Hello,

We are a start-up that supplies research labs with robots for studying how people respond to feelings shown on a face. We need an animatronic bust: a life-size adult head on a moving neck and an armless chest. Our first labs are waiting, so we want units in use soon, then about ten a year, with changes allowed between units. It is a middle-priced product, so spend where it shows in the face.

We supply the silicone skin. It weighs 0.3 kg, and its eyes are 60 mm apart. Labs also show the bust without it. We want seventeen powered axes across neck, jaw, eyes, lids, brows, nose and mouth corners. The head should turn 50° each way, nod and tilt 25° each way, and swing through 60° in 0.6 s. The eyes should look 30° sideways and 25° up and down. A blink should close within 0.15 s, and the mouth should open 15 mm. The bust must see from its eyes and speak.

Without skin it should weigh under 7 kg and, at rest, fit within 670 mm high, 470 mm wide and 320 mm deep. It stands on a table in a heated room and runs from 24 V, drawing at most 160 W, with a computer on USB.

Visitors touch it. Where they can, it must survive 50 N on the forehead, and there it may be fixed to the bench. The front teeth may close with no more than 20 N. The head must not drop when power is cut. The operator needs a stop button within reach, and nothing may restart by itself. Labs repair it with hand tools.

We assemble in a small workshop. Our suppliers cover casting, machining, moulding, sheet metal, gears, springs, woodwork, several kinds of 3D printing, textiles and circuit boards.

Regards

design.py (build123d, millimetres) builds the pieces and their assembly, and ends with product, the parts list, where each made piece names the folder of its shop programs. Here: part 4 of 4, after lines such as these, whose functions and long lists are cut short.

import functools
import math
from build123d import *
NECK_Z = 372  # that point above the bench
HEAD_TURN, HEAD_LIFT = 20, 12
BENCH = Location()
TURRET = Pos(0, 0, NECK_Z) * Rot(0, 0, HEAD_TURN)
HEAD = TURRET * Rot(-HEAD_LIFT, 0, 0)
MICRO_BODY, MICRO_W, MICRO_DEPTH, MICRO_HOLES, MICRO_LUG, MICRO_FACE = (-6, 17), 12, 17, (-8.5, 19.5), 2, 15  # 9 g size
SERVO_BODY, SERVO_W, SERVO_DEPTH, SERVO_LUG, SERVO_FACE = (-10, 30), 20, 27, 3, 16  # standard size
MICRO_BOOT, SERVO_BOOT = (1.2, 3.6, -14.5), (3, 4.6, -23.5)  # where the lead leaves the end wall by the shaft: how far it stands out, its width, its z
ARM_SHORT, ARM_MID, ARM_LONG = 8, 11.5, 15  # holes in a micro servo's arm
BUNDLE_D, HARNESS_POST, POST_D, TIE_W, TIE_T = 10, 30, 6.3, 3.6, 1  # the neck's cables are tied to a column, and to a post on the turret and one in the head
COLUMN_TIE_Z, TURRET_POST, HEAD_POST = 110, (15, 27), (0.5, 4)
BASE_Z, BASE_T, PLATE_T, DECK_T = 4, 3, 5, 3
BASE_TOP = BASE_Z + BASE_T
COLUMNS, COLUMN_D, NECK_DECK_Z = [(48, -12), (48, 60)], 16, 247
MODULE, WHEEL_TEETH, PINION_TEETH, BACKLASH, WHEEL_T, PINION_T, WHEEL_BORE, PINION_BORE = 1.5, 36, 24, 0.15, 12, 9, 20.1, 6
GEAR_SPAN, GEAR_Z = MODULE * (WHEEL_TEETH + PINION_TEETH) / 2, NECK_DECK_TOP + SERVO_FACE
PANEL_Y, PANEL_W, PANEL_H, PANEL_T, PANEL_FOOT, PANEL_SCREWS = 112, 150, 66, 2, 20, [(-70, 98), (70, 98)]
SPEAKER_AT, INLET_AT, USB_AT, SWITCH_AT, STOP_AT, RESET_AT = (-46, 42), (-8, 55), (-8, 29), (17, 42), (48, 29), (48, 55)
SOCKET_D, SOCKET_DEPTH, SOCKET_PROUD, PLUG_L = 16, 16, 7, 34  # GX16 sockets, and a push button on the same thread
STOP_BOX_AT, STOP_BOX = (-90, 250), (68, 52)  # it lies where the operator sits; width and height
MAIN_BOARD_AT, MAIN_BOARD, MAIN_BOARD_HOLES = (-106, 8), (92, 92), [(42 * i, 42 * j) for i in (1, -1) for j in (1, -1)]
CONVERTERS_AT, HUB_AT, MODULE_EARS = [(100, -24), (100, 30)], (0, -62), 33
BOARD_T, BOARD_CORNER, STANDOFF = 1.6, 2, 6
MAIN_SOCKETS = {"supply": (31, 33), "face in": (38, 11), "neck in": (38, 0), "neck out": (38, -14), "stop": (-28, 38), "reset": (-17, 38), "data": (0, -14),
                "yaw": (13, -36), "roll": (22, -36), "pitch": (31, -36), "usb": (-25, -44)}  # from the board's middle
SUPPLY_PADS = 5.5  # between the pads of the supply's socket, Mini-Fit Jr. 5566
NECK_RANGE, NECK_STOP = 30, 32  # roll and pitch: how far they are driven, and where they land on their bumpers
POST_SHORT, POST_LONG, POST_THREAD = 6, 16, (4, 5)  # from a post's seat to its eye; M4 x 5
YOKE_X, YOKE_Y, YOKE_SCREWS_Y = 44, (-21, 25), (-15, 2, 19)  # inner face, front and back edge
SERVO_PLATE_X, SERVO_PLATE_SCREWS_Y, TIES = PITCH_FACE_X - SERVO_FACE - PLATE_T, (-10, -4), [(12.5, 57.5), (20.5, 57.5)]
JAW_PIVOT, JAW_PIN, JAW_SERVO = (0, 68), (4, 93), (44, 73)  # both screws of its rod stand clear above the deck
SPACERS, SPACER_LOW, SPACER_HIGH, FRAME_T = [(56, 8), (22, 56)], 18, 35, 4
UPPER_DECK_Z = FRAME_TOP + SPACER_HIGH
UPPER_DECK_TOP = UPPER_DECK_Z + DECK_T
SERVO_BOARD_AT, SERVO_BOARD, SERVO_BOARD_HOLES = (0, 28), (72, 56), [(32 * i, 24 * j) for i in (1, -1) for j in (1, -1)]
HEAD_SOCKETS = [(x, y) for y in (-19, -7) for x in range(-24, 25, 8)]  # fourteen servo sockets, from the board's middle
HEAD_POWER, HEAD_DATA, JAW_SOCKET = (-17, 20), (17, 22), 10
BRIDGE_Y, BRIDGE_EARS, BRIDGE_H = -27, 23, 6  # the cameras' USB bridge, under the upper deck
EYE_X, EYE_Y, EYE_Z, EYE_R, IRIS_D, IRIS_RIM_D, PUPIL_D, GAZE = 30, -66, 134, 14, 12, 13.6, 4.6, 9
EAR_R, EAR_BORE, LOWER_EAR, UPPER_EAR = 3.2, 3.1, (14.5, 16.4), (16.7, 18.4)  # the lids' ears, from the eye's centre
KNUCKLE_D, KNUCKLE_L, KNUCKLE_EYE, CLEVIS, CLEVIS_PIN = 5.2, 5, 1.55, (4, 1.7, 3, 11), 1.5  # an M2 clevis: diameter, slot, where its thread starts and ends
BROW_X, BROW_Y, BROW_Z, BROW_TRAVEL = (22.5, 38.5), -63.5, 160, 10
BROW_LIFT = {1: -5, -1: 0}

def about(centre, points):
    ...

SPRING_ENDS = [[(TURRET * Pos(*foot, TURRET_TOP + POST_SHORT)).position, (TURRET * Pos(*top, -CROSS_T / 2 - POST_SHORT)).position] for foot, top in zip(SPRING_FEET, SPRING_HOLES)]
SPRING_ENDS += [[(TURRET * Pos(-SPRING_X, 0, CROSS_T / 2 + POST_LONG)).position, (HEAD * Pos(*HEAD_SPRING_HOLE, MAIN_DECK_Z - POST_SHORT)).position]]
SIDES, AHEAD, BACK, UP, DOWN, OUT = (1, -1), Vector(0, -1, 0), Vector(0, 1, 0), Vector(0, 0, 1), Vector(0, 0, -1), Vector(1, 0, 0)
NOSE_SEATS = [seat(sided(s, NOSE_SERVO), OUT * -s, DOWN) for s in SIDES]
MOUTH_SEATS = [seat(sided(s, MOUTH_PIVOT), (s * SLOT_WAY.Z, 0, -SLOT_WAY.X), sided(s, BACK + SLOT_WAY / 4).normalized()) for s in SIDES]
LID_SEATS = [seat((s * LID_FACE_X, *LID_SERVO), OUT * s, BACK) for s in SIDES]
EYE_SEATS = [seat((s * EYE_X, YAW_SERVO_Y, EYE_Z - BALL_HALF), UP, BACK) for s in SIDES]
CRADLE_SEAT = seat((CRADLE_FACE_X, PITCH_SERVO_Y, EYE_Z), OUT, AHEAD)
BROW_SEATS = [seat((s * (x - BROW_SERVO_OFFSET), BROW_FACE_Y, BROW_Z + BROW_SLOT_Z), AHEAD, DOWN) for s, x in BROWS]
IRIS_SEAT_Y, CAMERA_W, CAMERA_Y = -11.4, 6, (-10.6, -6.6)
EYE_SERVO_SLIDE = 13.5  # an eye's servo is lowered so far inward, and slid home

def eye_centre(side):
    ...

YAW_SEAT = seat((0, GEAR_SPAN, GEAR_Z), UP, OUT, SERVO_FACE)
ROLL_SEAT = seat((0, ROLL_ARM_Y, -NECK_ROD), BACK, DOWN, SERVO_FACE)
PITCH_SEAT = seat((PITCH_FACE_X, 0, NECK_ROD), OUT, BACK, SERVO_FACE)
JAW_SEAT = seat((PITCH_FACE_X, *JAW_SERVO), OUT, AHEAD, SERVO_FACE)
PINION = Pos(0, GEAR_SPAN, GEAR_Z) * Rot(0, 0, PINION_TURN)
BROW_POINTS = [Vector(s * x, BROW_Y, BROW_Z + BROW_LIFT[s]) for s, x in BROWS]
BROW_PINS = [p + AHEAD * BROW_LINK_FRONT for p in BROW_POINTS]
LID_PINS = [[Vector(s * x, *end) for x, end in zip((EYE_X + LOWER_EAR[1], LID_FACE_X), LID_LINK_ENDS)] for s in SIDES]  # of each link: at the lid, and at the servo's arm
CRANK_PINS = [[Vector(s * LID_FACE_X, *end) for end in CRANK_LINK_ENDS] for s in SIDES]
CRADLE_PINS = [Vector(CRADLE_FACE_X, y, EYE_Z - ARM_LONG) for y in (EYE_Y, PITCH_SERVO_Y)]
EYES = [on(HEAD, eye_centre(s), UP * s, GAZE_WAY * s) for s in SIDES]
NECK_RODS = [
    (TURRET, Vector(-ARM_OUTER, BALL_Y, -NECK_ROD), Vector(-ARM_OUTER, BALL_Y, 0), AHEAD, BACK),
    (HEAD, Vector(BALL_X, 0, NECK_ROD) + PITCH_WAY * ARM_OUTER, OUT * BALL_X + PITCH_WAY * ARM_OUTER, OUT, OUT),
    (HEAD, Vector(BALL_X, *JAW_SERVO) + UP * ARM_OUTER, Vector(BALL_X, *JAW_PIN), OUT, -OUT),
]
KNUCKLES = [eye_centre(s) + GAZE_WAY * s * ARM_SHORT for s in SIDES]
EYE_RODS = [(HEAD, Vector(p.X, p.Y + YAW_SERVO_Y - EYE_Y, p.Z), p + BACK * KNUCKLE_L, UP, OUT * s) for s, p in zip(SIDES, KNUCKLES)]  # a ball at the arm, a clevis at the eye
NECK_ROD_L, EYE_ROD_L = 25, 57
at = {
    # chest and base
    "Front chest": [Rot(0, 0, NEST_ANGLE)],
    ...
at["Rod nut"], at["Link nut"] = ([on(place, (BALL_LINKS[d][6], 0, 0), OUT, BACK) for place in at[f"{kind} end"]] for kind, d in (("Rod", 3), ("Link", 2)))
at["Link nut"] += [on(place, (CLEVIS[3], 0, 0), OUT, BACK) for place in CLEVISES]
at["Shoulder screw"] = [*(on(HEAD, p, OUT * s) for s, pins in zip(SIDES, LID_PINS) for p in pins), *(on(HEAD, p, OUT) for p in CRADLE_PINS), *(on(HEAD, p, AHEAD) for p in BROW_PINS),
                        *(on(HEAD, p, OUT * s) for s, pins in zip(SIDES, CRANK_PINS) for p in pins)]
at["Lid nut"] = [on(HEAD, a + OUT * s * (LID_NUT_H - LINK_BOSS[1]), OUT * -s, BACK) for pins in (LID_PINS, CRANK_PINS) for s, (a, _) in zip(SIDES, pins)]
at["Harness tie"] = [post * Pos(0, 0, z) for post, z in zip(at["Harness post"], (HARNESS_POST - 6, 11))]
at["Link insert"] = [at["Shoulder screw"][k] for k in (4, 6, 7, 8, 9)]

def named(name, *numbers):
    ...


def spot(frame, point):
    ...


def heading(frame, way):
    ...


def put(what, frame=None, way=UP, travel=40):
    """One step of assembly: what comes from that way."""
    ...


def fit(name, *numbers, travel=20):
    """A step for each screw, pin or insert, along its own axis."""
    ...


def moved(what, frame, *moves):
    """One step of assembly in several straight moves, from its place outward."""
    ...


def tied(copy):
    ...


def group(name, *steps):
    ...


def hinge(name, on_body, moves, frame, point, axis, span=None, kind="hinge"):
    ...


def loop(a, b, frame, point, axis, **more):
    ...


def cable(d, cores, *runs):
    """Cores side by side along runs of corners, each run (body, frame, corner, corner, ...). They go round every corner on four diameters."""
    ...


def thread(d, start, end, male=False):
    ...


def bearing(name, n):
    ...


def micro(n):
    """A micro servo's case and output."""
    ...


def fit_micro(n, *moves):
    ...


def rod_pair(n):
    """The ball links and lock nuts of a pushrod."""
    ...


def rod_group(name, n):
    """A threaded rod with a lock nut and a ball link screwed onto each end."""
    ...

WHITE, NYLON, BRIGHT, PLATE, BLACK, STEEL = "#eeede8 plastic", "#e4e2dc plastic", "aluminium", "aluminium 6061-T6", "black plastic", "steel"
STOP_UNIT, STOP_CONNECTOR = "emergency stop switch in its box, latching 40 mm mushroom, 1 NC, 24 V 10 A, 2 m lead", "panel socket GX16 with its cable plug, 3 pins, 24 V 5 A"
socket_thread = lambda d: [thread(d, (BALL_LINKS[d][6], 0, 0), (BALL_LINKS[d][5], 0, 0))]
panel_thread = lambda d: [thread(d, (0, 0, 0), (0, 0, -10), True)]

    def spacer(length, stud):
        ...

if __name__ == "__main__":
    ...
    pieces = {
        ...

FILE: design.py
        "Link end": {"bought": "ball link M2", "finish": NYLON, "material": "PA6", "grams": 0.2, "threads": socket_thread(2)},
        "Link ball": {"bought": "ball link M2", "finish": STEEL, "material": "steel", "grams": 0.4},
        "Clevis": {"bought": "clevis M2, 4 x 13, for a 1.5 mm pin", "finish": BRIGHT, "material": "aluminium", "grams": 0.3, "threads": [thread(2, (CLEVIS[3], 0, 0), (CLEVIS[2], 0, 0))]},
        "Bumper": {"bought": "polyurethane bumper sleeve 6 x 14 x 6, 90 Shore A", "material": "rubber", "finish": "black rubber", "grams": 0.9},
        "Wheel sleeve": {"bought": "spacer sleeve 3.2 x 6 x 12", "material": "steel", "finish": STEEL, "grams": 1.9},
        "Neck sleeve": {"bought": "flexible duct 110 mm, coated fabric on a wire helix", "material": "fabric", "finish": "#3c3e46 fabric", "grams": 30},
        "Cable tie": {"bought": "cable tie 4.8 x 370", "material": "PA6", "finish": BLACK, "grams": 2, "flexible": True},
        **{name: {"bought": "cable tie 3.6 x 140", "material": "PA6", "finish": BLACK, "grams": 0.4, "flexible": True} for name in ("Column tie", "Harness tie")},
        **{f"{deck} grommet": {"bought": f"rubber edge grommet for {sheet} mm sheet, cut to length", "material": "rubber", "finish": "black rubber", "grams": 1} for deck, sheet in (("Main", PLATE_T), ("Upper", DECK_T))},
        "Iris": {"bought": "acrylic iris 12 mm for a doll's eye, open pupil", "material": "acrylic", "finish": "#3d2a24 plastic", "grams": 0.2},
        "Eye camera": {"bought": "camera head 6 x 6 mm of a split endoscope module, 1 mm micro-coaxial lead, 3.3 V 0.05 A", "finish": BLACK, "grams": 0.5},
        "Camera bridge": {"bought": "two-channel USB bridge for endoscope camera heads, 5 V 0.3 A", "finish": BLACK, "grams": 7},
        "Face converter": {"bought": "step-down converter 24 V to 6 V 15 A", "finish": "black anodised aluminium", "grams": 110},
        "Neck converter": {"bought": "step-down converter 24 V to 7.4 V 15 A", "finish": "black anodised aluminium", "grams": 110},
        "USB hub": {"bought": "USB hub module with 3 W audio output, 5 V", "finish": BLACK, "grams": 30},
        "Loudspeaker": {"bought": "loudspeaker 40 mm, 4 ohm 3 W", "finish": BLACK, "grams": 32},
        "Power inlet": {"bought": "panel socket GX16, 2 pins, 24 V 10 A", "finish": "chrome", "grams": 10, "threads": panel_thread(SOCKET_D)},
        "USB socket": {"bought": "USB-C panel socket M16", "finish": BLACK, "grams": 8, "threads": panel_thread(SOCKET_D)},
        "Stop socket": {"bought": STOP_CONNECTOR, "finish": "chrome", "grams": 10, "threads": panel_thread(SOCKET_D)},
        "Stop plug": {"bought": STOP_CONNECTOR, "finish": "chrome", "grams": 14},
        "Stop box": {"bought": STOP_UNIT, "finish": "#e8c21a plastic", "grams": 110},
        "Stop button": {"bought": STOP_UNIT, "finish": "#c0281e plastic", "grams": 34},
        "Reset button": {"bought": "push button 16 mm, 1 NO, 24 V 1 A", "finish": "#1f4fa8 plastic", "grams": 8, "threads": panel_thread(SOCKET_D)},
        "Panel nut": {"bought": f"panel nut M{SOCKET_D} x 1", "finish": "chrome", "material": "brass", "grams": 3, "threads": [thread(SOCKET_D, (0, 0, 0), (0, 0, 3))]},
        "Power switch": {"bought": "SWITCH rocker"},
        "Circlip": {"bought": "circlip DIN 471 20 x 1.2", "material": "spring steel", "finish": "blackened steel", "grams": 1.3, "flexible": True},
        "Housing circlip": {"bought": "spiral retaining ring without lugs, for a 32 mm bore with a DIN 472 groove", "material": "spring steel", "finish": "blackened steel", "grams": 2.2, "flexible": True},
        **{name: {"bought": f"flanged button head screw ISO 7380-2, M3 x {length}", "material": "steel", "finish": "blackened steel", "grams": grams, "threads": [thread(3, (0, 0, 0), (0, 0, -length), True)]}
           for name, length, grams in (("Jaw screw", 10, 0.8), ("Hem screw", 8, 0.7))},
        "Shoulder screw": {"bought": "shoulder screw 3 x 2.3, M2", "material": "steel", "finish": STEEL, "grams": 0.4, "threads": [thread(2, (0, 0, 0), (0, 0, -3), True)]},
        **{name: {"bought": f"spring anchor post M4 x {height}", "material": "steel", "finish": STEEL, "grams": round(0.7 + 0.19 * height, 1), "threads": [thread(POST_THREAD[0], (0, 0, 0), (0, 0, -POST_THREAD[1]), True)]}
           for name, height in (("Spring post", POST_SHORT), ("Long post", POST_LONG))},
        "Standoff": spacer(STANDOFF, 4),
        "Low spacer": spacer(SPACER_LOW, 4),
        "High spacer": spacer(SPACER_HIGH, 10),
        "Harness post": spacer(HARNESS_POST, 4),
        "Tie bar": spacer(YOKE_X + SERVO_PLATE_X, 0),
        **{f"Yaw bearing {ring}": {"bought": "BEARING 6804"} for ring in ("outer", "inner")},
        **{f"{name} bearing {ring}": {"bought": f"flanged ball bearing {size}", "material": "steel", "finish": STEEL, "grams": grams}
           for name, size, weights in (("Gimbal", "F625ZZ, 5 x 16 x 5, static rating at least 600 N", (3.9, 1.4)), ("Jaw", "F685ZZ, 5 x 11 x 5", (1.5, 0.7))) for ring, grams in zip(("outer", "inner"), weights)},
        **{name: {"bought": size} for size, names in {
            "ISO4762 M2x3": ["Crank pin"], "ISO4762 M2.5x8": ["Face screw"], "ISO4762 M2.5x10": ["Deck screw"], "ISO4762 M3x5": ["Module screw"], "ISO4762 M3x8": ["Servo bolt", "Upper screw"],
            "ISO4762 M3x10": ["Housing screw", "Rod screw"], "ISO4762 M3x12": ["Yaw bolt"], "ISO4762 M3x14": ["Skull screw"], "ISO4762 M3x18": ["Block screw"], "ISO4762 M3x22": ["Turret screw"],
            "ISO4762 M4x12": ["Chest screw"], "ISO7380 M3x6": ["Board screw"], "ISO7380 M3x10": ["Speaker screw"], "ISO7380 M3x12": ["Tie screw", "Pinion screw"], "ISO7380 M3x14": ["Chin screw"],
            "ISO7380 M4x10": ["Base screw"], "ISO7380 M5x16": ["Column screw"], "ISO7045 M2x5": ["Lever screw"], "ISO7045 M2x8": ["Ball screw"], "ISO10642 M3x12": ["Cheek screw"],
            "TAPPING 2x10": ["Eye screw"], "TAPPING 2.2x6.5": ["Servo screw"], "TAPPING 2.2x9.5": ["Cap screw"], "TAPPING 2.9x13": ["Gum screw"],
            "ISO4032 M2": ["Link nut", "Lid nut"], "ISO4032 M3": ["Rod nut"], "ISO10511 M3": ["Lock nut"],
            "INSERT M2x3": ["Link insert"], "INSERT M2.5x5": ["Face insert"], "INSERT M4x8": ["Chest insert"], "FOOT 20x4": ["Foot"], "CLINCH M6": ["Bench nut"],
            "ISO2338 1.5x4": ["Clevis pin"], "ISO2338 2x24": ["Eye pin"], "ISO2338 3x12": ["Cradle pin", "Lid pin"], "ISO2338 3x22": ["Turret dowel"], "ISO2338 3x36": ["Brow rod"], "ISO2338 6x12": ["Stop pin"],
            f"ROD M3x{NECK_ROD_L}": ["Neck rod"], f"ROD M2x{EYE_ROD_L}": ["Eye rod"],
        }.items() for name in names},
    }

    every = lambda name, first=1, last=None: named(name, *range(first, (last or len(at[name])) + 1))
    bodies = {
        "chest": ["Base plate-1"],
        "yaw pinion": ["Neck servo disc-1", "Yaw pinion-1", *every("Pinion screw")],
        "turret": ["Yaw spindle-1", "Yaw wheel-1", "Circlip-1", "Turret plate-1", "Neck servo-2", "Neck sleeve-1", "Cable tie-1", *named("Yaw bearing inner", 1, 2),
                   *every("Turret screw"), *every("Fork cheek"), *every("Cheek screw"), *named("Gimbal bearing outer", 1, 2), *every("Servo bolt", 1, 4), *named("Spring post", 1, 2), *every("Roll spring"),
                   "Harness post-1", "Harness tie-1", "Inner spacer-1", *every("Wheel sleeve"), *every("Turret dowel")],
        "cross": ["Gimbal cross-1", *every("Trunnion"), *named("Gimbal bearing inner", 1, 2, 3, 4), *named("Rod ball", 2, 4), *named("Rod screw", 2, 4), *named("Spring post", 3, 4), "Long post-1", "Pitch spring-1",
                  *named("Stop pin", 1, 2), *named("Bumper", 1, 2), "Stop block-1", *every("Block screw")],
        "head": ["Face shell-1", "Rear skull-1", "Servo plate-1", "Main deck-1", "Upper deck-1", "Upper gum-1", "Upper teeth-1", "Throat-1", "Right carrier-1", "Left carrier-1", "Eye frame-1",
                 "Spring post-5", "Cradle cap-1", "Cap screw-1", "Brow carrier-1", "Servo board-1", "Neck servo-3", "Jaw servo-1", *named("Gimbal bearing outer", 3, 4), *named("Jaw bearing outer", 1, 2),
                 *every("Servo bolt", 5), *every("Standoff", 5), *every("Board screw", 5), *every("Lock nut", 5), "Harness post-2", "Harness tie-2", "Main grommet-1", "Upper grommet-1",
                 "Stop pin-3", "Bumper-3", "Camera bridge-1", *every("Module screw", 9), *every("Cradle pin"), *every("Lid pin"), *every("Hem screw"),
                 *(copy for name in ("Yoke plate", "Tie bar", "Tie screw", "Deck screw", "Low spacer", "High spacer", "Upper screw", "Gum screw", "Skull screw", "Face insert",
                                     "Face screw", "Micro servo", "Servo screw", "Brow rod") for copy in every(name))],
        "jaw": ["Jaw bracket-1", "Chin shell-1", "Lower gum-1", "Lower teeth-1", "Rod ball-6", "Rod screw-6", *named("Jaw bearing inner", 1, 2), *named("Lock nut", 3, 4),
                *every("Jaw bush"), *every("Jaw screw"), *every("Chin screw")],
        "cradle": ["Eye cradle-1", *every("Cradle bush"), *named("Eye bush", 1, 2), "Shoulder screw-5", "Link insert-1"],
        "cradle arm": ["Long arm-7", "Shoulder screw-6"],
        "cradle link": ["Cradle link-1"],
    }
    joints = [
        hinge("neck yaw", "chest", "turret", TURRET, (0, 0, GEAR_Z - NECK_Z), UP, [-60 - HEAD_TURN, 60 - HEAD_TURN]),
        hinge("yaw pinion", "chest", "yaw pinion", PINION, (0, 0, 0), UP),
        hinge("neck roll", "turret", "cross", TURRET, (0, 0, 0), BACK, [-NECK_RANGE, NECK_RANGE]),
        hinge("neck pitch", "cross", "head", HEAD, (0, 0, 0), OUT, [HEAD_LIFT - NECK_RANGE, HEAD_LIFT + NECK_RANGE]),
        hinge("jaw", "head", "jaw", HEAD, (0, *JAW_PIVOT), OUT, [0, 20]),
        hinge("eye pitch", "head", "cradle", HEAD, eye_centre(0), OUT, [-30, 30]),
        hinge("cradle arm", "head", "cradle arm", HEAD, CRADLE_SEAT.origin, OUT),
        hinge("cradle link", "cradle arm", "cradle link", HEAD, CRADLE_PINS[1] + OUT, OUT),
    ]
    loops = [loop("cradle link", "cradle", HEAD, CRADLE_PINS[0] + OUT, OUT)]
    NECK_STALL, JAW_STALL, MICRO_STALL, SERVO_SPEED, MICRO_SPEED = 3.4, 0.64, 0.21, 400, 700  # the jaw's servo is weak on purpose: stalled, it bites with 15 N
    yaw_ratio = WHEEL_TEETH / PINION_TEETH
    JAW_RATIOS, LID_RATIOS, EYE_RATIOS, BROW_LEVERS = (1.25, 1.4), (0.65, 0.85), (0.75, 1), (ARM_SHORT, 6.2)  # the linkages, at the two ends of their spread

    def drive(joint, by, stall, speed, ratios=(1, 1), efficiency=0.95):
        """The peak is the servo's stall torque through the linkage at its weakest, and the rating a third of it; the speed is that at its slowest."""
        peak = stall * ratios[0] * efficiency
        return {"joint": joint, "by": by, "rated": round(peak / 3, 3), "peak": round(peak, 3), "speed": round(speed / ratios[1]), "brake": False}

    drives = [
        drive("neck yaw", ["Neck servo-1", "Neck servo disc-1"], NECK_STALL, SERVO_SPEED, (yaw_ratio, yaw_ratio)),
        drive("neck roll", ["Neck servo-2", "Neck servo arm-1"], NECK_STALL, SERVO_SPEED),
        drive("neck pitch", ["Neck servo-3", "Neck servo arm-2"], NECK_STALL, SERVO_SPEED),
        drive("jaw", ["Jaw servo-1", "Jaw servo arm-1"], JAW_STALL, SERVO_SPEED, JAW_RATIOS),
        drive("eye pitch", micro(7), MICRO_STALL, MICRO_SPEED, efficiency=0.9),
    ]
    # The springs' hooks and the eyes' pins are greased.
    joins = [
        *([f"Chest insert-{n}", "Front chest-1" if n in (5, 6) else "Rear chest-1", "press"] for n in range(1, 9)),
        *([foot, "Base plate-1", "glue"] for foot in (*every("Foot"), *every("Bench pad"))), *([nut, "Base plate-1", "press"] for nut in every("Bench nut")),
        ["Power switch-1", "Connector panel-1", "snap"], ["Circlip-1", "Yaw spindle-1", "snap"], ["Housing circlip-1", "Yaw housing-1", "snap"],
        ["Cable tie-1", "Neck sleeve-1", "tie"], ["Neck sleeve-1", "Turret plate-1", "clamp"],
        ["Column tie-1", "Column-2", "tie"], *([f"Harness tie-{n}", f"Harness post-{n}", "tie"] for n in (1, 2)),
        *([f"{deck} grommet-1", f"{deck} deck-1", "snap"] for deck in ("Main", "Upper")),
        *([f"Yaw bearing {ring}-{n}", seat_of, "press"] for n in (1, 2) for ring, seat_of in (("outer", "Yaw housing-1"), ("inner", "Yaw spindle-1"))),
        *([f"Trunnion-{n}", other, "press"] for n in range(1, 5) for other in ("Gimbal cross-1", f"Gimbal bearing inner-{n}")),
        *([f"Gimbal bearing outer-{n}", plate, "press"] for n, plate in enumerate([*every("Fork cheek"), *every("Yoke plate")], 1)),
        *([dowel, "Yaw spindle-1", "press"] for dowel in every("Turret dowel")),
        *([f"Stop pin-{n}", other, "press"] for n in (1, 2, 3) for other in ("Gimbal cross-1" if n < 3 else "Yoke plate-2", f"Bumper-{n}")),
        *([f"Jaw bearing outer-{n}", f"Yoke plate-{n}", "press"] for n in (1, 2)),
        *([f"Lock nut-{n}", "Chin shell-1" if n < 5 else "Rear skull-1", "glue"] for n in range(3, 8)),
        *([f"Face insert-{n}", f"{carrier} carrier-1", "press"] for n, carrier in enumerate(("Brow", "Brow", "Right", "Left"), 1)),
        ["Upper teeth-1", "Upper gum-1", "glue"], ["Lower teeth-1", "Lower gum-1", "glue"], ["Link insert-1", "Eye cradle-1", "press"],
        *([bush, "Eye cradle-1", "glue"] for bush in every("Cradle bush")), *([bush, "Eye cradle-1", "press"] for bush in named("Eye bush", 1, 2)),
        *([pin, half, "clamp"] for pin in every("Cradle pin") for half in ("Eye frame-1", "Cradle cap-1")), *([pin, "Eye frame-1", "press"] for pin in every("Lid pin")),
        *([rod, "Brow carrier-1", "glue"] for rod in every("Brow rod")),
    ]

    for n, (name, carrier, driven, output, place) in enumerate((("roll", "turret", "cross", "Neck servo arm-1", ROLL_SEAT), ("pitch", "head", "cross", "Neck servo arm-2", PITCH_SEAT),
                                                                ("jaw", "head", "jaw", "Jaw servo arm-1", JAW_SEAT)), 1):
        frame, a, b, axis, _ = NECK_RODS[n - 1]
        bodies[f"{name} arm"] = [output, f"Rod ball-{2 * n - 1}", f"Rod screw-{2 * n - 1}"]
        bodies[f"{name} rod"] = [f"Neck rod-{n}", *rod_pair(n)]
        joints += [hinge(f"{name} arm", carrier, f"{name} arm", frame, place.from_local_coords((0, 0, 8)), axis), hinge(f"{name} rod", f"{name} arm", f"{name} rod", frame, a, axis)]
        loops.append(loop(f"{name} rod", driven, frame, b, axis))

    for n, (s, side) in enumerate(zip(SIDES, ("right", "left")), 1):
        Side, centre = side.title(), eye_centre(s)
        eye, upper, lower, nose, mouth, brow = (f"{side} {part}" for part in ("eye", "upper lid", "lower lid", "nose", "mouth corner", "brow"))
        bodies |= {
            eye: [f"Eyeball-{n}", f"Iris-{n}", f"Eye camera-{n}", f"Eye pin-{n}", f"Eye screw-{n}", f"Eye bush-{2 + n}"],
            f"{eye} knuckle": [f"Eye knuckle-{n}"],
            f"{eye} arm": [f"Short arm-{n}", f"Link ball-{n}", f"Ball screw-{n}"],
            f"{eye} rod": [f"Eye rod-{n}", f"Link end-{n}", f"Clevis-{n}", f"Clevis pin-{n}", *named("Link nut", n, 2 + n)],
            upper: [f"{Side} upper lid-1", f"Lid nut-{2 + n}", f"Shoulder screw-{9 + 2 * n}"],
            lower: [f"{Side} lower lid-1", f"Lid nut-{n}", f"Shoulder screw-{2 * n - 1}"],
            f"{side} lid arm": [f"Long arm-{4 + n}", *named("Shoulder screw", 2 * n, 10 + 2 * n)],
            f"{upper} link": [f"Crank link-{n}"],
            f"{lower} link": [f"Lid link-{n}"],
            nose: [f"Long arm-{n}", f"Nose lever-{n}", *named("Lever screw", 2 * n - 1, 2 * n)],
            mouth: [f"Long arm-{2 + n}", f"Mouth lever-{n}", *named("Lever screw", 3 + 2 * n, 4 + 2 * n)],
            f"{brow} bar": [f"Brow bar-{n}"],
        }
        joints += [
            hinge(f"{eye} yaw", "cradle", eye, HEAD, centre, UP, [-35 - GAZE, 35 - GAZE]),
            hinge(f"{eye} arm", "head", f"{eye} arm", HEAD, EYE_SEATS[n - 1].origin + UP * 8, UP),
            hinge(f"{eye} knuckle", eye, f"{eye} knuckle", HEAD, KNUCKLES[n - 1], UP),
            hinge(f"{eye} rod", f"{eye} knuckle", f"{eye} rod", HEAD, EYE_RODS[n - 1][2], OUT),
            hinge(upper, "head", upper, HEAD, centre + OUT * s * UPPER_EAR[0], OUT, [-16, 44]),
            hinge(lower, "head", lower, HEAD, centre + OUT * s * 15, OUT),
            hinge(f"{side} lid arm", "head", f"{side} lid arm", HEAD, LID_SEATS[n - 1].origin + OUT * s * 8, OUT),
            hinge(f"{upper} link", f"{side} lid arm", f"{upper} link", HEAD, CRANK_PINS[n - 1][1] + OUT * s, OUT),
            hinge(f"{lower} link", f"{side} lid arm", f"{lower} link", HEAD, LID_PINS[n - 1][1] + OUT * s, OUT),
            hinge(nose, "head", nose, HEAD, NOSE_SEATS[n - 1].origin - OUT * s * 8, -OUT, [-8, 8]),
            hinge(mouth, "head", mouth, HEAD, MOUTH_SEATS[n - 1].from_local_coords((0, 0, 8)), MOUTH_SEATS[n - 1].z_dir * -s, [-15, 15]),
        ]
        loops += [
            loop(f"{eye} rod", f"{eye} arm", HEAD, EYE_RODS[n - 1][1], UP, type="ball"),
            loop(f"{upper} link", upper, HEAD, CRANK_PINS[n - 1][0] + OUT * s, OUT),
            loop(f"{lower} link", lower, HEAD, LID_PINS[n - 1][0] + OUT * s, OUT),
            loop(f"{brow} bar", f"{side} outer brow", HEAD, BROW_PINS[2 * n - 1] + AHEAD, AHEAD, type="slot", along=heading(HEAD, OUT)),
        ]
        drives += [
            drive(f"{eye} yaw", micro(7 + n), MICRO_STALL, MICRO_SPEED, EYE_RATIOS, 0.9), drive(upper, micro(4 + n), MICRO_STALL, MICRO_SPEED, LID_RATIOS, 0.85),
            drive(nose, micro(n), MICRO_STALL, MICRO_SPEED, efficiency=1), drive(mouth, micro(2 + n), MICRO_STALL, MICRO_SPEED, efficiency=1),
        ]
        joins += [[f"{part}-{n}", f"Eyeball-{n}", how] for part, how in (("Iris", "glue"), ("Eye camera", "glue"), ("Eye pin", "press"))] + [[f"Clevis pin-{n}", f"Clevis-{n}", "press"]]
        joins += [[f"Lid nut-{n}", f"{Side} lower lid-1", "glue"], [f"Lid nut-{2 + n}", f"{Side} upper lid-1", "glue"]]
        for k, link in ((2 * n - 1, f"{side} inner brow"), (2 * n, f"{side} outer brow")):
            bodies[link] = [f"Brow link-{k}", f"Link insert-{1 + k}", f"Shoulder screw-{6 + k}"]
            bodies[f"{link} arm"] = [f"Short arm-{2 + k}", f"Crank pin-{k}"]
            joints += [hinge(link, "head", link, HEAD, BROW_POINTS[k - 1] + UP * 6, UP, [-BROW_TRAVEL / 2 - BROW_LIFT[s], BROW_TRAVEL / 2 - BROW_LIFT[s]], "slide"),
                       hinge(f"{link} arm", "head", f"{link} arm", HEAD, BROW_SEATS[k - 1].origin + AHEAD * 8, AHEAD)]
            loops.append(loop(link, f"{link} arm", at["Crank pin"][k - 1], (0, 0, 1), UP, type="slot", along=heading(HEAD, OUT)))
            drives.append(drive(link, micro(9 + k), 1000 * MICRO_STALL, math.radians(MICRO_SPEED), [1 / lever for lever in BROW_LEVERS], 0.75))
            joins.append([f"Link insert-{1 + k}", f"Brow link-{k}", "press"])
        joints.append(hinge(f"{brow} bar", f"{side} inner brow", f"{brow} bar", HEAD, BROW_PINS[2 * n - 2] + AHEAD, AHEAD))

    # Electrics
    # An outside 24 V 7.5 A supply, which limits its own current, comes in at the inlet and passes the rocker switch (10 A) to the main board.
    #   Its plug there (Mini-Fit Jr., 9 A) fits no other socket, so that no swapped lead feeds the drives past the stop relay.
    #   24 V switched: one contact of relay K1 (8 A) and, behind it, transistor Q1 feed both converters, each through a 5 A fuse (F1, F2); either cuts all seventeen drives.
    #     K1's coil runs through the stop button. The reset button pulls it in and its second contact holds it, so that neither unlatching the stop nor a returning supply starts anything.
    #     The controller reads the coil and the contact, and turns Q1 on, over some milliseconds, only while both are live: a welded contact is seen, and cut by Q1.
    #     The springs only balance the head, which stays about where it was left. The neck's servos wake limp; the controller reads their positions, and ramps from there.
    #   6 V 15 A (face converter, which limits its current): up the neck on 1.5 square mm to the servo board, where each socket has a resettable fuse:
    #     0.75 A for each of thirteen micro servos (0.7 A at stall) and 1.5 A for the jaw servo (1.2 A at stall). The fuses guard the leads, not the motors:
    #     each socket's current returns through a shunt that U3 or U4 reads. After half a second at over half its stall current a servo's pulses are stopped; if it still draws, Q1 is turned off.
    #   7.4 V 15 A (neck converter, likewise): back to the main board, and through a 4 A fuse each (F4 to F6) to the yaw, roll and pitch servos (3.5 A each at stall).
    #     These share one half-duplex serial line. Each goes limp by itself after 2 s of overload or at 70 degrees C, and the controller lets it give way as soon as it lags its path by 5 degrees.
    #   24 V ahead of the relay (fuse F3, 0.5 A): the stop button's loop, and the 5 V regulator U1 for the controller, which drives and reads the servo board by the I2C cable.
    #     The Schottky diode D3 behind U1 keeps the USB's 5 V, which also reaches the controller, from feeding back into U1 while the 24 V is off.
    #   5 V from the computer's USB: hub, the loudspeaker's amplifier and, by one cable up the neck, the bridge that feeds and reads both eye cameras; the hub also links the controller.
    # Each servo has its driver and its position sensor inside, and one flat three-core lead: the neck's to the main board, the others' to the servo board.
    # The leads' keyed plugs are left off, and each lead is drawn down to its socket's pads; of the stop button's lead only the first 0.3 m is drawn
    RED, SHEATH = ["#b3261e plastic"], ["black rubber"]
    PAIR, LEAD = RED + SHEATH, ["#4a2a1a plastic", *RED, "#d98a2b plastic"]  # a lead's cores: ground, supply, signal
    MICRO_CORE, SERVO_CORE, POWER_CORE = 1.1, 1.4, 3  # over 0.13, 0.33 and 1.5 square mm of copper
    MAIN_TOP, HEAD_TOP = BASE_TOP + STANDOFF + BOARD_T, UPPER_DECK_TOP + STANDOFF + BOARD_T
    AT_COLUMN = (-COLUMNS[0][0] + (COLUMN_D + BUNDLE_D) / 2, COLUMNS[0][1])  # the middle of the bundle in each of its ties
    AT_TURRET, AT_HEAD = ((x + way * (POST_D + BUNDLE_D) / 2, y) for (x, y), way in ((TURRET_POST, 1), (HEAD_POST, -1)))

    def to_main(socket, z, shift=0):
        x, y = about(MAIN_BOARD_AT, [MAIN_SOCKETS[socket]])[0]
        return [(x + shift, y, z), (x + shift, y, MAIN_TOP)]

    def to_head(socket, z):
        x, y = about(SERVO_BOARD_AT, [socket])[0]
        return [(x, y, z), (x, y, HEAD_TOP)]

    def from_servo(place, out, end=MICRO_BODY[0], boot=MICRO_BOOT):
        """Where a servo's lead leaves its boot, and its first corner."""
        return [place.from_local_coords((end - boot[0] - reach, 0, boot[2])) for reach in (0, out)]

    def from_standard(place, out):
        return from_servo(place, out, SERVO_BODY[0], SERVO_BOOT)

    def shifted(lane, *corners):
        return [Vector(corner) + Vector(lane) for corner in corners]

    def up_the_spindle(lane, z):
        """From z through the column's tie, and on through the spindle's bore, with length enough to twist. The lane is the place in the bundle."""
        return [("chest", BENCH, *shifted(lane, (*AT_COLUMN, z), (*AT_COLUMN, COLUMN_TIE_Z + 18))), ("chest", TURRET, *shifted(lane, (0, 0, -195), (0, 0, -160))),
                ("turret", TURRET, *shifted(lane, (0, 0, -125), (0, 0, -79)))]

    def to_turret_tie(lane, z):
        """On from under the roll servo, clear of the springs."""
        return [*up_the_spindle(lane, z), ("turret", TURRET, *shifted(lane, (AT_TURRET[0], 0, -79), (*AT_TURRET, -79), (*AT_TURRET, -42)))]

    def up_the_neck(lane, z):
        """On behind the cross, forward over it in a slack bow that lasts for full pitch and roll together, and through the main deck to the head's tie."""
        return [*to_turret_tie(lane, z), ("turret", TURRET, *shifted(lane, (16, 40, -22))),
                ("head", HEAD, *shifted(lane, (12, 38, 14), (-13, 14, 21), (-15, -15, 22), (-15, -13, 52), (-12, 3, 68), (*AT_HEAD, 97), (*AT_HEAD, 108)))]

    def face_lead(place, out, socket, *corners):
        x, y, _ = corners[-1]
        return cable(MICRO_CORE, LEAD, ("head", HEAD, *from_servo(place, out), *corners, (x, y, 178 + socket // 7 * 4), *to_head(HEAD_SOCKETS[socket], 178 + socket // 7 * 4)))

    face_in, neck_in, hub = ((x, y, BASE_TOP + 8) for x, y in (*CONVERTERS_AT, HUB_AT))
    behind = lambda place, depth, ahead, z=0: [(place[0], PANEL_Y - reach, place[1] + z) for reach in (depth, depth + ahead)]
    module_top = lambda place, dx, dy, top, z: [(place[0] + dx, place[1] + dy, BASE_TOP + top), (place[0] + dx, place[1] + dy, z)]
    harness = [
        cable(2.4, RED, ("chest", BENCH, *behind(INLET_AT, 16, 14, 2), *behind(SWITCH_AT, 17, 13, 3.5)[::-1])),
        cable(2.4, RED, ("chest", BENCH, *behind(SWITCH_AT, 17, 54, -3.5), *to_main("supply", SWITCH_AT[1] - 3.5, -SUPPLY_PADS / 2))),
        cable(2.4, SHEATH, ("chest", BENCH, *behind(INLET_AT, 16, 55, -2), *to_main("supply", INLET_AT[1] - 2, SUPPLY_PADS / 2))),
        cable(3, SHEATH, ("chest", BENCH, *behind(STOP_AT, 16, 14), (STOP_AT[0], 82, 76), (-110, 82, 76), *to_main("stop", 60))),
        cable(3, SHEATH, ("chest", BENCH, *behind(RESET_AT, 16, 20), (STOP_AT[0], 76, 82), (-100, 76, 82), *to_main("reset", 64))),
        cable(5, SHEATH, ("chest", BENCH, *behind(STOP_AT, -PLUG_L, -24), *((STOP_BOX_AT[0], y, STOP_AT[1]) for y in (PANEL_Y + PLUG_L + 24, STOP_BOX_AT[1] - STOP_BOX[0] / 2 - 12)))),
        cable(4, SHEATH, ("chest", BENCH, *module_top(face_in, -20, 14, 22, 62), (60, 8, 62), (-30, 24, 62), *to_main("face in", 62))),
        cable(4, SHEATH, ("chest", BENCH, *module_top(neck_in, -20, 4, 22, 52), *to_main("neck in", 52))),
        cable(POWER_CORE, PAIR, ("chest", BENCH, *module_top(neck_in, -20, -10, 22, 46), (-34, 12, 46), *to_main("neck out", 46))),
        cable(3.5, SHEATH, ("chest", BENCH, *behind(USB_AT, 16, 116), *module_top(hub, -6, 8, 14, 44)[::-1])),
        cable(3.5, SHEATH, ("chest", BENCH, *module_top(hub, -20, 0, 14, 44), (-110, -62, 44), (-131, -62, 26), (*about(MAIN_BOARD_AT, [MAIN_SOCKETS["usb"]])[0], MAIN_TOP + 1))),
        cable(1.4, PAIR, ("chest", BENCH, *behind(SPEAKER_AT, 20, 12), (-26, 76, 36), (-14, -54, 36), module_top(hub, -14, 8, 14, 0)[0])),
        cable(SERVO_CORE, LEAD, ("chest", BENCH, *from_standard(YAW_SEAT, 8), (-21, GEAR_SPAN, 75), (-22, -30, 60), *to_main("yaw", 60))),
        cable(SERVO_CORE, LEAD, ("chest", BENCH, *to_main("roll", 70)[::-1], (-36, -28, 70)), *up_the_spindle((-0.5, -3.4, 0), 78),
              ("turret", TURRET, (-13, -3.4, -79), (-13, 8, -66), (-13, 9.5, -44), (-13, 9.5, -22), *from_standard(ROLL_SEAT, 7)[::-1])),
        cable(SERVO_CORE, LEAD, ("chest", BENCH, *to_main("pitch", 78)[::-1], (-33, -28, 78)), *to_turret_tie((2.4, 0, -2.4), 90),  # its slack hangs out behind the sleeve
              ("turret", TURRET, (12, 42, -16), (-8, 47, 12), (-44, 45, 14), (-46, 44, -22), (-66, 32, -25), (-83, 26, -20), (-87, 36, -19), (-46, 52, -20)),
              ("head", HEAD, (-24, 44, 38), (-14, 24, 42), (-21, -4, 40), (-21, -20, 40), *from_standard(PITCH_SEAT, 7)[::-1])),
        cable(POWER_CORE, PAIR, ("chest", BENCH, *module_top(face_in, -20, -4, 22, 76), (20, -30, 76)), *up_the_neck((0, 0, 0), 84),
              ("head", HEAD, (-15, -7, 132), (-15, -7, 192), *to_head(HEAD_POWER, 192))),
        cable(3, SHEATH, ("chest", BENCH, *to_main("data", 70)[::-1], (-36, 10, 70)), *up_the_neck((-2.2, 2.4, 2.4), 84), ("head", HEAD, (-9, -7, 134), (-9, -7, 188), *to_head(HEAD_DATA, 188))),
        cable(3, SHEATH, ("chest", BENCH, *module_top(hub, 10, 8, 14, 72)), *up_the_neck((-3, -1.4, 3), 90), ("head", HEAD, (-4, BRIDGE_Y, 124), (-4, BRIDGE_Y, UPPER_DECK_Z - BRIDGE_H))),
        cable(SERVO_CORE, LEAD, ("head", HEAD, *from_standard(JAW_SEAT, 6), (-7.5, 56, 53), (43, 44, 53), (53, 44, 42), (36, 52, 40), (-17, 52, 46), (-18, 38, 76),  # its slack lets the servo plate come out
                                 (-17, 36, 96), (-17, -6, 96), (-2, -8, 112), (-2, -7, 182), *to_head(HEAD_SOCKETS[JAW_SOCKET], 182))),
        face_lead(CRADLE_SEAT, 6, 3, (-19, 51, 143.5), (-27.7, -7, 143.5)),
    ]
    for n, (s, side) in enumerate(zip(SIDES, ("right", "left"))):
        harness += [
            face_lead(NOSE_SEATS[n], 5, 10 + 3 * s, (s * 45, -59, 113), (s * 45, -55, 103), (s * 44.5, -7, 103), (s * 7, -7, 103)),
            face_lead(MOUTH_SEATS[n], 4, 10 + s, (s * 5, -49, 97), (s * 5, -24, 100), (s * 4.5, -9, 130), (s * 4.5, -9, 146)),
            face_lead(LID_SEATS[n], 4.5, 3 + s, (s * 25, -39.5, 129), (s * 22, -20, 129), (s * 20, -7, 140), (s * 20, -7, 150)),
            face_lead(EYE_SEATS[n], 5, 10 + 2 * s, (s * 16.5, -4.2, 100), (s * 16.5, -6, 112)),
            *(cable(MICRO_CORE, LEAD, ("head", HEAD, *from_servo(BROW_SEATS[2 * n + k], 7), *to_head(HEAD_SOCKETS[3 + s * (2 + k)], 186))) for k in (0, 1)),
            cable(1, SHEATH, ("head", HEAD, (s * 12, BRIDGE_Y, UPPER_DECK_Z - BRIDGE_H), (s * 12, BRIDGE_Y, 133), (s * 24, -31, 134), (s * 25, -38, 139)), ("cradle", HEAD, (s * 26, -47, 138), (s * 26, -57, 134)),
                  (f"{side} eye", EYES[n], (-4.8, -1.5, 0), (-2, -4.8, 0), (-2, CAMERA_Y[1], 0))),
        ]

    def yoke_steps(n):
        inward = OUT * -SIDES[n - 1]
        return [put(f"Yoke plate-{n}"), put(bearing("Gimbal", 2 + n), HEAD, inward, 10), put(bearing("Jaw", n), HEAD, inward, 10), put(f"Jaw bush-{n}", HEAD, inward, 10)]

    def eye_steps(n):
        Side, link, clevis = ("Right", "Left")[n - 1], at["Link end"][n - 1], at["Clevis"][n - 1]
        pin_back = {"aside": {f"Cradle pin-{n}": [round(4 * v, 3) for v in heading(HEAD, OUT * -SIDES[n - 1])]}}
        return [
            put(f"Cradle pin-{n}", HEAD, OUT * SIDES[n - 1], 9),
            group(f"eye rod {n}", put(f"Eye rod-{n}"), put(f"Link nut-{n}", link, -OUT, 15), put(f"Link nut-{2 + n}", clevis, -OUT, 15), put([f"Link end-{n}", f"Link ball-{n}"], link, -OUT, 15),
                  put(f"Clevis-{n}", clevis, -OUT, 15), put(f"Eye knuckle-{n}", clevis, -OUT, 10), *fit("Clevis pin", n, travel=6), *fit("Eye bush", 2 + n, travel=8)),
            group(f"eye {n}", put(f"Eyeball-{n}"), put(f"Eye camera-{n}", EYES[n - 1], BACK, 20), put(f"Iris-{n}", EYES[n - 1], AHEAD, 10), put(f"@eye rod {n}", HEAD, BACK, 15), *fit("Eye screw", n)),
            put(f"@eye {n}", HEAD, AHEAD, 110),
            *fit("Eye pin", n, travel=30),
            group(f"lower lid {n}", put(f"{Side} lower lid-1"), *fit("Lid nut", n, travel=3)),
            put(f"@lower lid {n}", HEAD, (0, -1, -2), 30) | pin_back,
            group(f"upper lid {n}", put(f"{Side} upper lid-1"), *fit("Lid nut", 2 + n, travel=3)),
            put(f"@upper lid {n}", HEAD, (0, -1, 3), 30) | pin_back,
        ]

    def carrier_group(n):
        Side, mouth = ("Right", "Left")[n - 1], MOUTH_SEATS[n - 1]
        inward = mouth.y_dir * math.copysign(1, -SIDES[n - 1] * mouth.y_dir.X)
        return group(f"carrier {n}", put(f"{Side} carrier-1"), *fit("Face insert", 2 + n), *fit_micro(2 + n, inward * 25), *fit_micro(n, AHEAD * 20), *fit("Nose lever", n), *fit("Mouth lever", n),
                     *fit("Lever screw", 2 * n - 1, 2 * n, 3 + 2 * n, 4 + 2 * n, travel=8))

    def lid_steps(n):
        out = OUT * SIDES[n - 1]
        return [*fit("Lid pin", n), put(f"Lid link-{n}", HEAD, out, 20), put(f"Crank link-{n}", HEAD, out, 20), *fit("Shoulder screw", 2 * n - 1, 2 * n, 9 + 2 * n, 10 + 2 * n)]

    order = [
        put("Base plate-1"), *fit("Bench nut", 1, 2, 3, 4), put([*every("Foot"), *every("Bench pad")], BENCH, DOWN, 5),
        *fit("Standoff", 1, 2, 3, 4), put("Main board-1", BENCH), *fit("Board screw", 1, 2, 3, 4), put(["Face converter-1", "Neck converter-1", "USB hub-1"], BENCH),
        group("panel", put("Connector panel-1"), put(["Power inlet-1", "USB socket-1", "Reset button-1", "Power switch-1"], BENCH, BACK), put(["Stop socket-1", "Stop plug-1"], BENCH, BACK), *fit("Panel nut", 1, 2, 3, 4, travel=30),
              *fit("Loudspeaker", 1), *fit("Speaker screw", 1, 2), *fit("Lock nut", 1, 2)),
        put("@panel", BENCH), *fit("Module screw", *range(1, 9)),
        put(every("Column"), BENCH), *fit("Column screw", 1, 2, 3, 4), put("Neck deck-1", BENCH), *fit("Column screw", 5, 6, 7, 8),
        group("cross", put("Gimbal cross-1"), *fit("Trunnion", 1, 2, 3, 4), *fit("Spring post", 3, 4), *fit("Long post", 1), *fit("Stop pin", 1, 2), *fit("Bumper", 1, 2),
              put("Stop block-1", TURRET), *fit("Block screw", 1, 2)),
        *(group(f"cheek {n}", put(f"Fork cheek-{n}"), put(bearing("Gimbal", n), TURRET, way, 10)) for n, way in ((1, AHEAD), (2, BACK))),
        group("fork", put("@cross"), put("@cheek 1", TURRET, BACK), put("@cheek 2", TURRET, AHEAD), put("Turret plate-1", TURRET, DOWN), *fit("Cheek screw", 1, 2, 3, 4),
              *fit("Spring post", 1, 2), *(put(f"Roll spring-{n}", TURRET, OUT * s, 25) for n, s in enumerate(SIDES, 1))),
        *(rod_group(f"{name} rod", n) for n, name in enumerate(("roll", "pitch", "jaw"), 1)),
        group("left yoke", *yoke_steps(2), *fit("Stop pin", 3), *fit("Bumper", 3), put(every("Tie bar"), HEAD, OUT), *fit("Tie screw", 1, 2), put("Servo plate-1", HEAD, OUT), *fit("Tie screw", 3, 4),
              put(["Neck servo-3", "Neck servo arm-2"], HEAD, OUT), put(["Jaw servo-1", "Jaw servo arm-1"], HEAD, UP), *fit("Servo bolt", *range(5, 13))),
        group("right yoke", *yoke_steps(1)),
        group("spindle", put("Yaw spindle-1"), *fit("Turret dowel", 1, 2)),
        group("neck", put("Yaw housing-1"), put(bearing("Yaw", 1), BENCH), put(["Bearing spacer-1", "Inner spacer-1"], BENCH), put(bearing("Yaw", 2), BENCH), put("Housing circlip-1", BENCH, UP, 10),
              put("@spindle", BENCH), put("Circlip-1", BENCH, DOWN, 10), put("Yaw wheel-1", BENCH), *fit("Wheel sleeve", 1, 2, 3, 4), put("@fork", BENCH), *fit("Turret screw", 1, 2, 3, 4, travel=25),
              put(["Neck servo-2", "Neck servo arm-1"], TURRET, BACK), *fit("Servo bolt", 1, 2, 3, 4), put("@roll rod", TURRET, -OUT), *fit("Rod screw", 1, 2), *fit("Harness post", 1, travel=8),
              put("@left yoke", HEAD, -OUT, 10), put("@pitch rod", HEAD, OUT), *fit("Rod screw", 3, 4), put("@right yoke", HEAD, OUT, 10),
              tied("Harness tie-1"), put("Neck sleeve-1", TURRET, DOWN, 170), tied("Cable tie-1"), *fit("Hem screw", 1, 2, 3, 4)),
        put("@neck", BENCH, UP, 60), *fit("Housing screw", 1, 2, 3, 4), tied("Column tie-1"),
        group("yaw drive", put(["Neck servo-1", "Neck servo disc-1"]), *fit("Yaw pinion", 1), *fit("Pinion screw", 1, 2, 3, 4)),
        put("@yaw drive", BENCH, BACK, 60), put(every("Nut bar"), BENCH, BACK), *fit("Yaw bolt", 1, 2, 3, 4),
        group("lower denture", put("Lower gum-1"), put("Lower teeth-1", HEAD)),
        group("jaw", put("Chin shell-1"), put(named("Lock nut", 3, 4), HEAD, BACK, 15), put("Jaw bracket-1", HEAD), put("@lower denture", HEAD), *fit("Chin screw", 1, 2)),
        put("@jaw", HEAD, AHEAD, 60), *fit("Jaw screw", 1, 2), put("@jaw rod", HEAD), *fit("Rod screw", 6),
        group("upper denture", put("Upper gum-1"), put("Upper teeth-1", HEAD, DOWN), put("Throat-1", HEAD, DOWN), *fit("Gum screw", 3, 4)),
        group("deck", put("Main deck-1"), *fit("Main grommet", 1), put("@upper denture", HEAD, DOWN), *fit("Gum screw", 1, 2), *fit("Spring post", 5), *fit("Harness post", 2)),
        put("@deck", HEAD, UP, 60), *fit("Deck screw", *range(1, 9)), *fit("Rod screw", 5), put("Pitch spring-1", HEAD, BACK, 70), tied("Harness tie-2"),
        carrier_group(1), carrier_group(2), put("@carrier 1", HEAD), put("@carrier 2", HEAD), *fit("Upper screw", 7, 8, 9, 10), *fit("Low spacer", 1, 2, 3, 4),
        group("eyes", put("Eye cradle-1"), *fit("Eye bush", 1, 2, travel=8), *(moved(f"Cradle bush-{n}", HEAD, OUT * -s * 6, AHEAD * 10) for n, s in enumerate(SIDES, 1)),
              *fit("Link insert", 1, travel=5), put("Cradle link-1", HEAD, DOWN, 15), *fit("Shoulder screw", 5, travel=6), *eye_steps(1), *eye_steps(2)),
        group("eye unit", put("Eye frame-1"), *(step for n, s in zip((8, 9), SIDES) for step in fit_micro(n, OUT * -s * EYE_SERVO_SLIDE, UP * 45)),
              *(step for n in (7, 5, 6) for step in fit_micro(n, UP * 30)), put("@eyes", HEAD), put("Cradle cap-1", HEAD), *fit("Cap screw", 1),
              *fit("Shoulder screw", 6, travel=6), *fit("Ball screw", 1, 2), *lid_steps(1), *lid_steps(2)),
        group("top deck", put("Upper deck-1"), *fit("Camera bridge", 1), *fit("Module screw", 9, 10)),
        put("@eye unit", HEAD), *fit("High spacer", 1, 2, 3, 4), put("@top deck", HEAD), *fit("Upper screw", 1, 2, 3, 4), *fit("Upper grommet", 1),
        *(group(f"brow link {k}", put(f"Brow link-{k}"), *fit("Link insert", 1 + k, travel=6)) for k in range(1, 5)),
        group("brow unit", put("Brow carrier-1"), *fit("Face insert", 1, 2), *(step for k in (1, 3, 0, 2) for step in fit_micro(10 + k, OUT * -BROW_SEATS[k].origin.X, AHEAD * 35)), *fit("Crank pin", 1, 2, 3, 4),
              *(put(f"@brow link {k}", HEAD, AHEAD, 15) for k in range(1, 5)), *fit("Brow rod", 1, 2, 3, 4, travel=40), put(every("Brow bar"), HEAD, AHEAD, 10), *fit("Shoulder screw", 7, 8, 9, 10)),
        put("@brow unit", HEAD), *fit("Upper screw", 5, 6), *fit("Standoff", 5, 6, 7, 8), put("Servo board-1", HEAD), *fit("Board screw", 5, 6, 7, 8),
        put("Face shell-1", HEAD, AHEAD, 100), *fit("Face screw", 1, 2, 3, 4, travel=35),
        group("rear skull", put("Rear skull-1"), moved(every("Lock nut", 5), HEAD, UP * 8, AHEAD * 90)), put("@rear skull", HEAD, BACK, 100), *fit("Skull screw", 1, 2, 3, travel=45),
        group("rear chest", put("Rear chest-1"), *fit("Chest insert", 1, 2, 3, 4, 7, 8)), put("@rear chest", BENCH, BACK, 140),
        group("front chest", put("Front chest-1"), *fit("Chest insert", 5, 6)), put("@front chest", BENCH, AHEAD, 150),
        *fit("Chest screw", 1, 2, 3, 4, travel=60), *fit("Base screw", 1, 2, 3, 4), put(["Stop box-1", "Stop button-1"], BENCH),
    ]

    pair = lambda joint, value: {f"{side} {joint}": value for side in ("right", "left")}
    brows = lambda inner, outer: {f"{side} {part} brow": z - BROW_LIFT[s] for s, side in zip(SIDES, ("right", "left")) for part, z in (("inner", inner), ("outer", outer))}
    show = [
        {"move": {**pair("eye yaw", -40), "eye pitch": 8}, "seconds": 0.3},
        {"move": {"neck yaw": -55, "neck pitch": 10, **pair("eye yaw", -GAZE), "eye pitch": 0}, "seconds": 0.9},
        {"move": {"neck yaw": 10, "neck pitch": 2, **pair("eye yaw", 0)}, "seconds": 1},
        {"move": pair("upper lid", 44), "seconds": 0.15},
        {"move": pair("upper lid", 0), "seconds": 0.15},
        {"move": {"jaw": 20, "neck pitch": -10, **pair("upper lid", -15), **brows(5, 5)}, "seconds": 0.7},
        {"move": {"jaw": 0, "neck yaw": 0, "neck pitch": 22, "eye pitch": -20, **pair("upper lid", 14), **brows(-5, 1), **pair("nose", 8), **pair("mouth corner", -14)}, "seconds": 1},
        {"move": {"jaw": 9, "neck yaw": 15, "neck pitch": 2, "neck roll": 18, "eye pitch": 0, **pair("upper lid", 6), **brows(3, 0), **pair("nose", 0), **pair("mouth corner", 14)}, "seconds": 1.1},
        {"move": {"jaw": 0, "neck yaw": 0, "neck pitch": 0, "neck roll": 0, **pair("eye yaw", 0), **pair("upper lid", 0), **pair("inner brow", 0), **pair("outer brow", 0), **pair("mouth corner", 0)}, "seconds": 0.9},
    ]

    product = {
        "name": "Animatronic bust for emotional interaction",
        "yearly": 10,
        "pieces": pieces,
        "bodies": bodies,
        "joins": joins,
        "joints": joints,
        "stops": [*({"joint": "neck roll", "at": s * NECK_STOP, "between": [f"Bumper-{n}", "Fork cheek-2"]} for n, s in enumerate(SIDES, 1)),
                  *({"joint": "neck pitch", "at": HEAD_LIFT + s * NECK_STOP, "between": ["Bumper-3", "Stop block-1"]} for s in SIDES)],
        "loops": loops,
        "couples": [{"follows": "yaw pinion", "drive": "neck yaw", "ratio": -yaw_ratio, "between": ["Yaw pinion-1", "Yaw wheel-1"]}],
        "slings": [["Neck sleeve-1", "turret", "head"]],
        "bends": [["Neck sleeve-1", copy] for copy in ("Chin shell-1", "Jaw bracket-1")],
        "springs": [{"copy": copy, "from": [a, list(p)], "to": [b, list(q)]} for copy, a, b, (p, q) in zip(("Roll spring-1", "Roll spring-2", "Pitch spring-1"), ("turret", "turret", "cross"), ("cross", "cross", "head"), SPRING_ENDS)],
        "drives": drives,
        "tools": [{"on": "Face shell-1", "at": spot(HEAD, (0, -35, 115)), "payload_kg": 0.3}],  # the silicone skin, when it is worn
        "cables": [core for cores in harness for core in cores],
        "order": order,
        "show": show,
        "spec": {
            "grams": 6200,
            "volts": 24,
            "watts": 160,  # with every servo stalled
            # A hand on the forehead turns the head back onto its bumper, which takes the rest. Where visitors may push, the base is bolted down onto its steel pads by four M6 bolts: standing free, it bears 12 N.
            "loads": [{"on": "Face shell-1", "newtons": 50, "way": heading(HEAD, BACK), "at": spot(HEAD, (0, -80, 184))},
                      *({"joint": each["joint"], "newton_metres": each["peak"]} for each in drives[:4])],
        },
    }
